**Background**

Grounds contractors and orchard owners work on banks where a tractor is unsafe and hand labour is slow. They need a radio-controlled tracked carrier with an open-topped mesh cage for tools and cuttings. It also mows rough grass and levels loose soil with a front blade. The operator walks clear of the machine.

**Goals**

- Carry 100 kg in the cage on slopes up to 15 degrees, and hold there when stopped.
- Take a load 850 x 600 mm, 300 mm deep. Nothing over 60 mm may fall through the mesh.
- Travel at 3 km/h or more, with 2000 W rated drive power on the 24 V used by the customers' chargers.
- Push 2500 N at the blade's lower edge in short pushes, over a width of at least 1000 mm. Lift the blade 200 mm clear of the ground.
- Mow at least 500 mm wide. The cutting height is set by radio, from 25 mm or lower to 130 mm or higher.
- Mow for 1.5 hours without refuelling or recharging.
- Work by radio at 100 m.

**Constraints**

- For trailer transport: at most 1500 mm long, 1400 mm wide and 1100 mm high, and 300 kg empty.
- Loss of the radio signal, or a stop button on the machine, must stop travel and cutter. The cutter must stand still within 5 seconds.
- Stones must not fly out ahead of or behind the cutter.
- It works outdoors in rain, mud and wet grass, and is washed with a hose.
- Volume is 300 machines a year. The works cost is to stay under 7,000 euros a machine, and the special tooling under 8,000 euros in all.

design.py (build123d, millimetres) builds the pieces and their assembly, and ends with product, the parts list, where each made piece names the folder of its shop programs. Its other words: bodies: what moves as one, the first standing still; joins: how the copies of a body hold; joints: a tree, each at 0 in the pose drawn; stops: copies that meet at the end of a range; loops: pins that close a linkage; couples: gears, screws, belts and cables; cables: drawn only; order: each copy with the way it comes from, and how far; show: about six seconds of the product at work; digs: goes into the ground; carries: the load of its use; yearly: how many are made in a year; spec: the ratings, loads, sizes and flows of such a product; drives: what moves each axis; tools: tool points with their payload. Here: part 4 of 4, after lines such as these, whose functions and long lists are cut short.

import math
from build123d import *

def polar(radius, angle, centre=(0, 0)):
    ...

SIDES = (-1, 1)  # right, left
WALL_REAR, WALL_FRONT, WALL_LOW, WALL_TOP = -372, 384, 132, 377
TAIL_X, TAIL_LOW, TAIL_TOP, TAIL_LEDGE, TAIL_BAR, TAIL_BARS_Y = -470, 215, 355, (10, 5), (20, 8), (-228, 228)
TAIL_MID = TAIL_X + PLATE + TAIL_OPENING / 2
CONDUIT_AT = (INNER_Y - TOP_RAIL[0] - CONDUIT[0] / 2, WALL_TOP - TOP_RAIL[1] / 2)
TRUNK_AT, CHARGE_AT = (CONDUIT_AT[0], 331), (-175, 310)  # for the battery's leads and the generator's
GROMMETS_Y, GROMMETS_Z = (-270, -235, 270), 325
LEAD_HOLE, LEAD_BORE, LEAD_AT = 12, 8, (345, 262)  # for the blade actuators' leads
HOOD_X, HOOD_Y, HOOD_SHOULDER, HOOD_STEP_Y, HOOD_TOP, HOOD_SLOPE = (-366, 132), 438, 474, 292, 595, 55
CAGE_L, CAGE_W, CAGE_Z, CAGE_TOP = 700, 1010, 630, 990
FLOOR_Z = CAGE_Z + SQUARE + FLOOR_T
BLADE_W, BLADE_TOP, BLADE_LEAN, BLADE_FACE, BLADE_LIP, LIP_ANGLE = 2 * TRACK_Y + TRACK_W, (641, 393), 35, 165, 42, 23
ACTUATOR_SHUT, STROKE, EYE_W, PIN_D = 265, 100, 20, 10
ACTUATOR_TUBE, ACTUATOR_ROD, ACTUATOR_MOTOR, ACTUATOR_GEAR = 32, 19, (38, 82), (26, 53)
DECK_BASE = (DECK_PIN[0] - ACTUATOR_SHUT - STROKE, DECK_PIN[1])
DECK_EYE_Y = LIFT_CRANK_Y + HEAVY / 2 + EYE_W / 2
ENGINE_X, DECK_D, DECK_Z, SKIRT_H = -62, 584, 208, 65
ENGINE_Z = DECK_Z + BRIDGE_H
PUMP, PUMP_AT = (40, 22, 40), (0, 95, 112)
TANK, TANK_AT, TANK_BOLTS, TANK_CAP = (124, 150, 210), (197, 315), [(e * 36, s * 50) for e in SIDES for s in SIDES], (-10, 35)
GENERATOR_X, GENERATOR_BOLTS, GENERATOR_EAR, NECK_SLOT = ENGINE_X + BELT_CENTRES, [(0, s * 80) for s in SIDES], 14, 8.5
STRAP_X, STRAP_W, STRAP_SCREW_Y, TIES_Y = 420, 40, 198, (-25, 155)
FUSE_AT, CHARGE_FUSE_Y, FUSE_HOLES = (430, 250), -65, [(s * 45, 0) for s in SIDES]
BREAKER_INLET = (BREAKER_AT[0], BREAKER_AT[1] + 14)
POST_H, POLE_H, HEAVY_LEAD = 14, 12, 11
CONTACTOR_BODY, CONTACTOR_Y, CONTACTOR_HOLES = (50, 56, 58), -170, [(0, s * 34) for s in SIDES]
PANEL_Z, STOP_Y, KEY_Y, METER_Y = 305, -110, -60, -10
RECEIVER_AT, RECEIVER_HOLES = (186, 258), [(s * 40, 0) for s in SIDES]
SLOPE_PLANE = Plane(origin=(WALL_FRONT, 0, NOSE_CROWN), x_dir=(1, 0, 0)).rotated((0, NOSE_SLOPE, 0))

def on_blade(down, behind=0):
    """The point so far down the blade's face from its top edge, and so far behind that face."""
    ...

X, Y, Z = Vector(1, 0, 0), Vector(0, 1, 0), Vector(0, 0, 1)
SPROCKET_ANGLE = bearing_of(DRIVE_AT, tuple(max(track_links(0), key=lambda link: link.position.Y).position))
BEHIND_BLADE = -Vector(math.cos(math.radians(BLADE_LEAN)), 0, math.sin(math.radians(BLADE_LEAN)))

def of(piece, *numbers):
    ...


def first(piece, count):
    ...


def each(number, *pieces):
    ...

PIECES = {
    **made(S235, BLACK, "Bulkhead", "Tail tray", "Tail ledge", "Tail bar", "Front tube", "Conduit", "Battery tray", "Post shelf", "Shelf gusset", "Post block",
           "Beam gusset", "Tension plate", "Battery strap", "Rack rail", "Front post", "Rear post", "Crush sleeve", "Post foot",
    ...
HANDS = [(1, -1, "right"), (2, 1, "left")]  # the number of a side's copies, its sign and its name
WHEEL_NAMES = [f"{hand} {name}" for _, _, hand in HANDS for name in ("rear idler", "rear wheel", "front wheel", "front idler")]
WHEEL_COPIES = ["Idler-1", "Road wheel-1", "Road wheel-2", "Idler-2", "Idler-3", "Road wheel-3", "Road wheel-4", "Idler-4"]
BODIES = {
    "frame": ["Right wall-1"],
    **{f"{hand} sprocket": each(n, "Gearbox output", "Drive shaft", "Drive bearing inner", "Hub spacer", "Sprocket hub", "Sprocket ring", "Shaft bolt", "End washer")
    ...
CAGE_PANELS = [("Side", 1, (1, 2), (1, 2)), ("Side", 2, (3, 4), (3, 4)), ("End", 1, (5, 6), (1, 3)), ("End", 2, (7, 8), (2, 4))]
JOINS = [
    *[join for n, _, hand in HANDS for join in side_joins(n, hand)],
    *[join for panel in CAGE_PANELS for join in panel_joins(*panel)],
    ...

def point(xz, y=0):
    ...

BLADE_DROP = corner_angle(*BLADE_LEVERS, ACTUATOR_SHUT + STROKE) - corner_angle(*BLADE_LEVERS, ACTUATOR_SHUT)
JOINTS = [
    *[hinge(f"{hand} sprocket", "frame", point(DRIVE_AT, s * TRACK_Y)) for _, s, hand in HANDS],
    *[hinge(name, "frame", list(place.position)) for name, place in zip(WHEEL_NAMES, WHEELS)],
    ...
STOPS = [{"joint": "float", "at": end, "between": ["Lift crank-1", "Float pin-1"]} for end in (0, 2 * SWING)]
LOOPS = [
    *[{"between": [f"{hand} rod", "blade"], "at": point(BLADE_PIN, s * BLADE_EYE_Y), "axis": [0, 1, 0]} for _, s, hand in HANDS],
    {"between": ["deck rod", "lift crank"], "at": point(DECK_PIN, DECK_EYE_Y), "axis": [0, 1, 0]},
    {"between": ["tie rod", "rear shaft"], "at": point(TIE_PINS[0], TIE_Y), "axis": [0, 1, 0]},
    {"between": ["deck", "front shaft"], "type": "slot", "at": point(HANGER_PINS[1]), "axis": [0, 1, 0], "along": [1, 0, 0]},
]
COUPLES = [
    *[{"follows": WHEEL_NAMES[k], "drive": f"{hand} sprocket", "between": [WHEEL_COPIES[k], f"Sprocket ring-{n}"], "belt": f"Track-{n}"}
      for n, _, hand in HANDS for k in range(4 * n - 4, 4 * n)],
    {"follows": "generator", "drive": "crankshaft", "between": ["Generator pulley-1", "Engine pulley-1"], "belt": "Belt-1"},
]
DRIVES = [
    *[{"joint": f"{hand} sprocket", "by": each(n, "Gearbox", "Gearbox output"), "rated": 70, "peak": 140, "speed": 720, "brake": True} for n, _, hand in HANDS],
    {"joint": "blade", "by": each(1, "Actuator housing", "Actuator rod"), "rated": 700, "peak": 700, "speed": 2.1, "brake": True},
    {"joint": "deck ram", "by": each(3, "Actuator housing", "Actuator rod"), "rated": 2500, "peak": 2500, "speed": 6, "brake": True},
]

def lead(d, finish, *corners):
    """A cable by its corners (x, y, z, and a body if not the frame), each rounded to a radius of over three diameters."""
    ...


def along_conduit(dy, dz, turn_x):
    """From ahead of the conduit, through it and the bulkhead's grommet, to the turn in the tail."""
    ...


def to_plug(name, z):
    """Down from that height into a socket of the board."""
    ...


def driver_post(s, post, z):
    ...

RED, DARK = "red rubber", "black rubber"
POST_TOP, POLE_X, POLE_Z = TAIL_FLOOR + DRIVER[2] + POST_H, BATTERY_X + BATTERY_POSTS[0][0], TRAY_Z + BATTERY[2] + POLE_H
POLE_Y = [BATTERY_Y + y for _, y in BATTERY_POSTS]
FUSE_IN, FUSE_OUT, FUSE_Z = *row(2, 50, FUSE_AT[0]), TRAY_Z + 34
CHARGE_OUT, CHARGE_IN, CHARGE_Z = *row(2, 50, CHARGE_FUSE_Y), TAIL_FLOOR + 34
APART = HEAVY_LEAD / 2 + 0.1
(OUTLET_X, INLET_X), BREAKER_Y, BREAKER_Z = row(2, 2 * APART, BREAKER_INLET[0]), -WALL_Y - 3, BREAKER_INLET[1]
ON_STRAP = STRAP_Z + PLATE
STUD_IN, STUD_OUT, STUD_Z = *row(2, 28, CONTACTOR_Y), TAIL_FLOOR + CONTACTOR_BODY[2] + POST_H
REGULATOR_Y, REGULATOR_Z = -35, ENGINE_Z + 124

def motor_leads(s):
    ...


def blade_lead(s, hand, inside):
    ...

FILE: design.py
def generator_lead(finish, dy, inside):
    """Clipped to the deck along the engine's right side, then slack to the bulkhead."""
    x, (y, z) = GENERATOR_X + 2 * dy, CHARGE_AT
    return lead(8, finish, (x, REGULATOR_Y, REGULATOR_Z, "deck"), (x, y - dy, REGULATOR_Z, "deck"), (ENGINE_X - 20, y - dy, REGULATOR_Z - 30, "deck"),
                (-270, y - dy, 255), (WALL_REAR + 35, y - dy, z), *inside)


CABLES = [
    lead(HEAVY_LEAD, RED, (POLE_X, 7 - POLE_Y[0], POLE_Z - 3), (POLE_X, POLE_Y[0] - 7, POLE_Z - 3)),
    lead(HEAVY_LEAD, RED, (POLE_X, POLE_Y[1], POLE_Z), (FUSE_IN, FUSE_AT[1], 332), (FUSE_IN, FUSE_AT[1], FUSE_Z)),
    lead(HEAVY_LEAD, RED, (FUSE_OUT, FUSE_AT[1], FUSE_Z), (FUSE_OUT, FUSE_AT[1], 305), (385, CONDUIT_AT[0], 360), *along_conduit(0, APART, INLET_X),
         (INLET_X, -345, TRUNK_AT[1] + APART), (INLET_X, -425, BREAKER_Z), (INLET_X, BREAKER_Y, BREAKER_Z)),
    lead(HEAVY_LEAD, DARK, (POLE_X, -POLE_Y[1], POLE_Z), (STRAP_X, -95, ON_STRAP + HEAVY_LEAD / 2), (STRAP_X, 185, ON_STRAP + HEAVY_LEAD / 2),
         (385, 270, 352), (310, 400, 352), *along_conduit(0, -APART, driver_post(1, "battery", 0)[0]), driver_post(1, "battery", POST_TOP)),
    lead(HEAVY_LEAD, RED, (OUTLET_X, BREAKER_Y, BREAKER_Z), (OUTLET_X, STUD_IN - 7, BREAKER_Z)),
    lead(8, RED, (TAIL_MID, STUD_OUT - 4, STUD_Z), (TAIL_MID, STUD_OUT - 4, 322), (-440, -240, 322), driver_post(-1, "plus", 322), driver_post(-1, "plus", POST_TOP)),
    lead(8, RED, (TAIL_MID, STUD_OUT + 4, STUD_Z), (TAIL_MID, STUD_OUT + 4, 342), (-432, 0, 342), driver_post(1, "plus", 342), driver_post(1, "plus", POST_TOP)),
    lead(8, DARK, driver_post(-1, "minus", POST_TOP), driver_post(-1, "minus", 342), (-402, 300, 342), driver_post(1, "minus", 306), driver_post(1, "minus", POST_TOP)),
    generator_lead(RED, -4.5, [(-398, CHARGE_AT[0] + 4.5, CHARGE_AT[1]), (-404, -100, 280), (TAIL_MID + 12, CHARGE_IN, CHARGE_Z + 2), (TAIL_MID, CHARGE_IN + 7, CHARGE_Z)]),
    generator_lead(DARK, 4.5, [(-398, CHARGE_AT[0] - 4.5, CHARGE_AT[1]), (-392, -300, 296), (-398, -408, POST_TOP + 2)]),
    lead(8, RED, (TAIL_MID, CHARGE_OUT - 4, CHARGE_Z), *[(TAIL_MID + dx, y, STUD_Z - 3) for dx, y in ((16, STUD_OUT + 21), (16, STUD_OUT - 9), (5, STUD_IN + 5))]),
    *[cable for s in SIDES for cable in motor_leads(s)],
    blade_lead(-1, "right", [(LEAD_AT[0], -439, LEAD_AT[1]), (405, -439, 275), (STRAP_X + 9, -260, ON_STRAP + 2.5), (STRAP_X + 9, 190, ON_STRAP + 2.5),
                             (395, 280, 330), (325, 335, 330), (280, 392, 364)]),
    blade_lead(1, "left", [(LEAD_AT[0], 385, LEAD_AT[1]), (320, 385, 335), (275, 396, 364)]),
    lead(5, DARK, (DECK_BASE[0] + ACTUATOR_GEAR[0], DECK_EYE_Y, 396, "deck actuator"), (-20, DECK_EYE_Y, 396, "deck actuator"), (-130, DECK_EYE_Y, 420),
         (-260, -260, 420), (-335, GROMMETS_Y[1] - 3, GROMMETS_Z), (-393, GROMMETS_Y[1] - 3, GROMMETS_Z), *to_plug("deck ram", GROMMETS_Z)),
    lead(6, DARK, (ENGINE_X, -86, 392, "deck"), (ENGINE_X, -200, 392, "deck"), (-110, -225, 392, "deck"), (-260, GROMMETS_Y[1] + 3, 365),
         (-335, GROMMETS_Y[1] + 3, GROMMETS_Z), (-386, GROMMETS_Y[1] + 3, GROMMETS_Z), (-386, 0, GROMMETS_Z), *to_plug("engine", 315)),
    lead(4, DARK, (ENGINE_X + 86, 0, 370, "deck"), (ENGINE_X + 130, 0, 370, "deck"),
         (GENERATOR_X - 60, 0, REGULATOR_Z, "deck"), (GENERATOR_X - 30, 0, REGULATOR_Z, "deck")),
    lead(5, DARK, (ENGINE_X - 52, -30, DECK_Z + 4, "deck"), (ENGINE_X - 145, -30, DECK_Z + 4, "deck"), (ENGINE_X - 145, -30, 288, "deck"), (ENGINE_X - 80, -30, 288, "deck")),
    lead(9, DARK, (TANK_AT[0] - TANK[0] / 2, 260, 325), (70, 260, 325), (0, 255, 260), (ENGINE_X, 200, ENGINE_Z + PUMP_AT[2], "deck"),
         (ENGINE_X, PUMP_AT[1] + PUMP[1] / 2, ENGINE_Z + PUMP_AT[2], "deck")),
    lead(4, RED, (BREAKER_INLET[0], BREAKER_Y, BREAKER_Z + 8), (BREAKER_INLET[0] - 4, -300, BREAKER_Z + 10), (-410, -200, 300), (-410, -100, 296), *to_plug("supply", 290)),
    lead(4, RED, (TAIL_MID + 7, STUD_OUT, STUD_Z - 7), (-394, STUD_OUT + 10, 268), *to_plug("supply", 268)),
    lead(4, DARK, driver_post(-1, "earth", POST_TOP), driver_post(-1, "earth", 296), (-458, -200, 280), (-457, -20, 286), *to_plug("supply", 276)),
    lead(5, DARK, driver_post(-1, "pulses", POST_TOP), driver_post(-1, "pulses", 304), (-448, -190, 280), (-448, 20, 280), *to_plug("drivers", 290)),
    lead(5, DARK, driver_post(1, "pulses", POST_TOP), driver_post(1, "pulses", 300), *to_plug("drivers", 300)),
    lead(4, DARK, (TAIL_MID - 20, CONTACTOR_Y + CONTACTOR_BODY[1] / 2, 255), (-460, CONTACTOR_Y + 70, 258), (-461, 40, 260), *to_plug("contactor", 260)),
    *[lead(d, DARK, (x, y, PANEL_Z - below), (x, y, z), *to_plug("panel", z)) for d, x, y, below, z in ((5, -440, STOP_Y, 19, 262), (5, -440, KEY_Y, 19, 268), (3, -440, METER_Y, 10, 274))],
    lead(4, DARK, (TAIL_X, *RECEIVER_AT), *to_plug("receiver", RECEIVER_AT[1])),
]


# ---------------------------------------------------------------- order of assembly

def put(names, way=None, travel=60):
    names = [names] if isinstance(names, str) else list(names)
    return {"put": names, "from": list(way), "travel": travel} if way else {"put": names}


def led(names, *moves):
    """Put in along several straight moves, given from its place outward."""
    return {**put(names), "path": [list(move) for move in moves]}


def group(name, *steps):
    return {"group": name, "steps": list(steps)}


def from_outside(*pieces, count=1, travel=60):
    """Pieces that come on from both sides, count copies on each."""
    return [put(of(piece, *range((n - 1) * count + 1, n * count + 1)), s * Y, travel) for piece in pieces for n, s, _ in HANDS]


def chassis_steps():
    """Each wall gets its nose strip first: the boss's spigot locates it, and a jig pin through the pivot holes clocks it."""
    right, left = ([put(f"{hand.title()} wall-1"), put(f"Blade boss-{n}", s * Y), put(f"Nose strip-{n}", -s * Y)] for n, s, hand in HANDS)
    steps = [*right, put("Deck boss-1", Y), *[put(copy, Y) for copy in each(1, "Bulkhead", "Tail tray", "Front tube")], group("left wall", *left), put("@left wall", Y),
             put("Tail ledge-1", Z), put(first("Tail bar", 2), Z),
             put("Battery tray-1", Z, 200), put(first("Top rail", 2), Z), put(first("Wall rib", 4), -Z, 260), put("Conduit-1", Z),
             *from_outside("Post shelf", "Shelf gusset", "Post block"), *from_outside("Chassis sill"), put("Cross tube-1", -Z), put("Tank tray-1", -Y)]
    for n, s, hand in HANDS:
        steps += [group(f"{hand} beam", put(f"{hand.title()} beam-1"), put(f"Inner cheek-{n}", -Z, 100), put(f"Tension plate-{n}", -Z)),
                  put(f"@{hand} beam", s * Y), put(f"Beam gusset-{n}", s * Y, 160)]
    return steps


def lift_steps():
    steps = [group(f"pivot {n}", put(f"Pivot plate-{n}"), put(f"Lift bush-{n}", Y if n % 2 else -Y)) for n in range(1, 5)]
    steps.append(group("lift crank", put("Lift crank-1"), put("Crank hub-1", -Y), put("Lift bush-5", Y), put("Lift bush-6", -Y)))
    floating = [put("Tie crank-3", -Y, 90), put("@lift crank", -Y), put("Float pin-1", -Y)]
    for n, name, more in ((1, "rear", []), (2, "front", floating)):
        steps.append(group(f"{name} shaft", put(f"{name.title()} lift shaft-1"), put(f"Swing link-{2 * n - 1}", -Y, 300), put(f"Swing link-{2 * n}", Y, 300),
                           put(f"Tie crank-{n}", Y), *more, put(f"@pivot {2 * n - 1}", -Y), put(f"@pivot {2 * n}", Y)))
    return steps + [put("@rear shaft", -Z, 350), led("@front shaft", -230 * X, -380 * Z), put(of("Plate bolt", 1, 2, 5, 6), -Y, 30), put(of("Plate bolt", 3, 4, 7, 8), Y, 30),
                    led("Tie rod-1", -30 * Y, 250 * Z), led("Link pin-5", -30 * Y, -200 * Z), led("Link pin-6", -30 * Y, 200 * Z)]


def flap_steps():
    return [step for n, way in ((1, X), (2, -X)) for step in (led(f"Flap-{n}", 20 * way, -120 * Z), led(f"Flap strip-{n}", 20 * way, -120 * Z),
                                                              put(of("Flap screw", *range(8 * n - 7, 8 * n + 1)), way))]


def drive_steps(n, s, hand):
    out = s * Y
    return [put(f"Bearing housing-{n}", out), led(each(n, "Gearbox", "Gearbox output", "Track motor", "Track brake"), -64 * out, 200 * Z),
            put(of("Housing bolt", *range(4 * n - 3, 4 * n + 1)), out),
            group(f"{hand} shaft", put(f"Drive shaft-{n}"), put(each(n, "Drive bearing inner", "Drive bearing outer"), out, 90),
                  put(f"Key-{n}", point(polar(1, SPROCKET_ANGLE)), 20)),
            put(f"@{hand} shaft", out, 160), put(f"Circlip-{n}", out, 80)]


def sprocket_steps(n, s, hand):
    out = s * Y
    return [put(f"Hub spacer-{n}", out, 80), put(f"Key-{n + 2}", point(polar(1, SPROCKET_ANGLE)), 20), put(f"Sprocket hub-{n}", out), put(f"Sprocket ring-{n}", out),
            put(of("Ring bolt", *range(4 * n - 3, 4 * n + 1)), out), put(f"End washer-{n}", out), put(f"Shaft bolt-{n}", out)]


def wheel_steps():
    steps = [group(f"tensioner {n}", put(f"Tension screw-{n}"), put(f"Tension nut-{n}", X)) for n in (1, 2)]
    steps += [group(f"fork {n}", put(f"Tension fork-{n}"), put(f"Fork pad-{n}", -X)) for n in (1, 2)]
    steps += [step for n in (1, 2) for step in (led(f"@tensioner {n}", -70 * X, -60 * Z), put(f"@fork {n}", X, 130))]
    for k, (name, copy) in enumerate(zip(WHEEL_NAMES, WHEEL_COPIES)):
        right, left = (each(2 * k + n, "Wheel bearing inner", "Wheel bearing outer") for n in (1, 2))
        steps += [group(name, put(copy), put(right, -Y), put(f"Axle-{k + 1}", Y, 100), put(left, Y),
                        put(f"Axle circlip-{2 * k + 1}", -Y, 20), put(f"Axle circlip-{2 * k + 2}", Y, 20)),
                  put(f"@{name}", X if k % 4 == 3 else -Z, 110)]
    return steps + [put(of("Axle bolt", *range(n, 17, 2)), s * Y, 30) for n, s, _ in HANDS]


def deck_steps():
    """The deck is hung before the track drives, so that a driver reaches its rear pins through the walls."""
    return [
        group("deck shell", put("Deck top-1"), put("Deck skirt-1", -Z), put(first("Deck hanger", 2), Z), put("Hanger bush-1", Y), put("Hanger bush-2", -Y)),
        group("deck", put("Engine bridge-1"), put(first("Generator bolt", 2), -Z), put(each(1, "Generator", "Generator shaft"), Z), put("Generator pulley-1", -Z),
              put(first("Generator nut", 2), Z), put(each(1, "Engine", "Engine shroud", "Crankshaft"), Z, 150), put(first("Engine bolt", 3), -Z),
              put("Key-5", X, 20), put("Engine pulley-1", -Z, 100),
              {"put": ["Belt-1"], "in_place": "wound"},  # endless: laid over both pulleys with the generator slid back; a new one passes the clutch's hole
              put("@deck shell", -Z, 150), put(first("Bridge bolt", 6), -Z, 90), put(first("Bridge nut", 6), Z, 30),
              put(each(1, "Clutch field", "Clutch rotor", "Clutch output"), -Z, 100),
              put("End washer-3", -Z), put("Crank bolt-1", -Z), put("Cutter-1", -Z), put(first("Cutter bolt", 2), -Z)),
        put("@deck", -Z, 520), put(of("Link pin", 1, 3), -Y, 100), put(of("Link pin", 2, 4), Y, 100)]


def engine_steps():
    return [put(actuator(3), Z, 100), put(of("Actuator pin", 3, 6), Y, 40),
            group("tail pipe", put("Pipe flange-1"), put("Tail pipe-1", Z)), put("@tail pipe", Z), put(first("Pipe bolt", 2), Z),
            put("Fuel tank-1", Z, 280), put(first("Tank bolt", 4), -Z)]


def actuator(n):
    return each(n, "Actuator housing", "Actuator can", "Actuator rod")


def electric_steps():
    steps = [put(first("Bulkhead grommet", 3) + first("Trunk grommet", 2), -X, 20), *from_outside("Wall grommet", travel=20), put("Breaker grommet-1", -Y, 20),
             put("Conduit bush-1", -X, 20), put("Conduit bush-2", X, 20),
             put("Battery-1", Z, 200), put("Battery-2", Z, 200), group("strap", put("Battery strap-1"), put(first("Battery pad", 2), -Z, 150)), put("@strap", Z, 200),
             put(first("Strap bolt", 2), Z), put(first("Strap nut", 2), -Z), {"put": first("Cable tie", 2), "in_place": "tied"},
             put("Main fuse-1", Z), put(first("Fuse screw", 2), Z), put(first("Fuse nut", 2), -Z),
             put("Breaker box-1", -Y), put(first("Breaker screw", 2), -Y, 80), put("Breaker flap-1", -Y),  # the flap is only swung shut
             put(first("Motor driver", 2), Z, 180), put(of("Case screw", *range(1, 9)), Z, 180),
             put("Contactor-1", Z, 160), put(of("Case screw", 9, 10), Z, 180), put("Charge fuse-1", Z, 160), put(first("Charge fuse screw", 2), Z, 180),
             put(first("Standoff", 6), Z, 180), put("Control board-1", Z, 180), put(first("Board screw", 6), Z, 180),
             put("Receiver-1", -X), put(of("Case screw", 11, 12), -X)]
    for front, *behind in (("Stop button", "Stop nut", "Stop contacts"), ("Key switch", "Key nut", "Key contacts"), ("Voltmeter", "Voltmeter nut")):
        steps += [put(f"{front}-1", -X), *[led(f"{piece}-1", 38 * X, 120 * Z) for piece in behind]]
    return steps + [group("tail lid", put("Tail lid-1"), put("Tail seal-1", -Z)), put("@tail lid", Z), put(first("Tail screw", 2), Z)]


def cover_steps():
    slope = SLOPE_PLANE.z_dir
    return [group("hood", put("Hood-1"), put("Hood front-1", X), put("Hood rear-1", -X)), led("@hood", 40 * Z, -45 * X, 200 * Z), put(first("Hood screw", 4), Z),
            group("lid", put("Lid-1"), put(of("Latch nut", 3, 4), -slope), put("Cover rib-1", -Z), put("Latch catch-1", slope),
                  put(of("Latch screw", 3, 4), slope)),
            {**put("@lid", X, 300), "turn": {"at": [HOOD_X[1], 0, WALL_TOP], "axis": [0, -1, 0], "angle": 1.5}},
            group("nose", put("Nose-1"), put(of("Latch nut", 1, 2), -slope), put("Cover rib-2", -X), put("Nose front-1", X)),
            put("@nose", X, 200), *from_outside("Nose screw", count=2, travel=20),
            led(each(1, "Latch base", "Latch lever", "Latch bail"), -4 * SLOPE_PLANE.x_dir, 60 * slope), put(of("Latch screw", 1, 2), slope)]


def blade_steps():
    return [group("blade", put("Blade-1"), put("Blade tube-1", -X), *from_outside("Push arm", "Pivot bush"), put(first("Blade gusset", 2), BEHIND_BLADE)), put("@blade", X, 200),
            *from_outside("Pivot sleeve", "Pivot bolt"), *[put(f"Pivot nut-{n}", -s * Y, 40) for n, s, _ in HANDS],
            *[step for n, s, _ in HANDS for step in (put(actuator(n), s * Y), put(of("Actuator pin", n, n + 3), s * Y))]]


def cage_steps():
    steps = [group(f"{hand} rack", put(f"Rack rail-{n}"), put(each(n, "Front post", "Rear post"), -Z), put(f"Post foot-{n}", -Z),
                   put(of("Crush sleeve", *range(4 * n - 3, 4 * n + 1)), s * Y)) for n, s, hand in HANDS]
    steps += [put(f"@{hand} rack", Z, 120) for _, _, hand in HANDS]
    steps += [put(first("Foot bolt", 4), Z, 280), *from_outside("Post bolt", count=2)]
    steps += [group(f"panel {kind} {n}", put(f"{kind} sill-{n}"), put(of("Stile", *ends), Z), put(f"{kind} rail-{n}", Z), put(of("Rail cap", *ends), Z),
                    put(f"{kind} mesh-{n}", Y if kind == "Side" else X)) for kind, n, ends, _ in CAGE_PANELS]
    return steps + [group("cage", put("Base side-1"), put(first("Base end", 2) + first("Bearer", 2), Y), put("Base side-2", Y),
                          put(first("Cage tab", 4), -Z), put("Cage floor-1", Z),
                          put(first("Corner post", 4), Z), put(first("Corner cap", 4), Z), *[put(f"@panel {kind} {n}", Z, 360) for kind, n, _, _ in CAGE_PANELS]),
                    put("@cage", Z), *from_outside("Cage screw", count=2), *[put(of("Cage nut", 2 * n - 1, 2 * n), -s * Y, 30) for n, s, _ in HANDS]]


ORDER = [*chassis_steps(), *lift_steps(), *flap_steps(), *deck_steps(), *[step for hand in HANDS for step in drive_steps(*hand) + sprocket_steps(*hand)],
         *engine_steps(), *wheel_steps(),
         {"put": first("Track", 2), "in_place": "wound"},  # endless: levered on from the side with the front idler slid back
         *electric_steps(), *cover_steps(), *blade_steps(), *cage_steps()]

product = {
    "name": "Radio-controlled tracked carrier with mesh cage and front blade",
    "yearly": 300,
    "pieces": PIECES,
    "bodies": BODIES,
    "joins": JOINS,
    "joints": JOINTS,
    "stops": STOPS,
    "loops": LOOPS,
    "couples": COUPLES,
    "drives": DRIVES,
    "tools": [{"on": "Cage floor-1", "at": [0, 0, FLOOR_Z], "payload_kg": 100}],
    "carries": [{"on": ["Cage floor-1"], "newtons": 1000}],
    "digs": ["Blade-1"],
    "cables": CABLES,
    "order": ORDER,
    "show": [{"move": {"blade": BLADE_DROP, "deck ram": -STROKE, "float": 0, "crankshaft": 360, "cutter": -360}, "seconds": 1.5},
             {"move": {"right sprocket": 480, "left sprocket": 480, "crankshaft": 1800}, "seconds": 2, "steady": True},
             {"move": {"right sprocket": 720, "left sprocket": 240, "crankshaft": 2520}, "seconds": 1, "steady": True},
             {"move": {"blade": 0, "deck ram": 0, "float": 0, "crankshaft": 2880, "cutter": -720}, "seconds": 1.5}],
    "spec": {"size": [1283, 1250, CAGE_TOP], "grams": 250000,
             "volts": 24, "watts": 2000,
             "loads": [{"on": "Blade-1", "newtons": 2500, "way": [-1, 0, 0], "at": point(on_blade(BLADE_FACE))},  # what the laden tracks can push
                       *[{"joint": f"{hand} sprocket", "newton_metres": 140} for _, _, hand in HANDS]]},
}
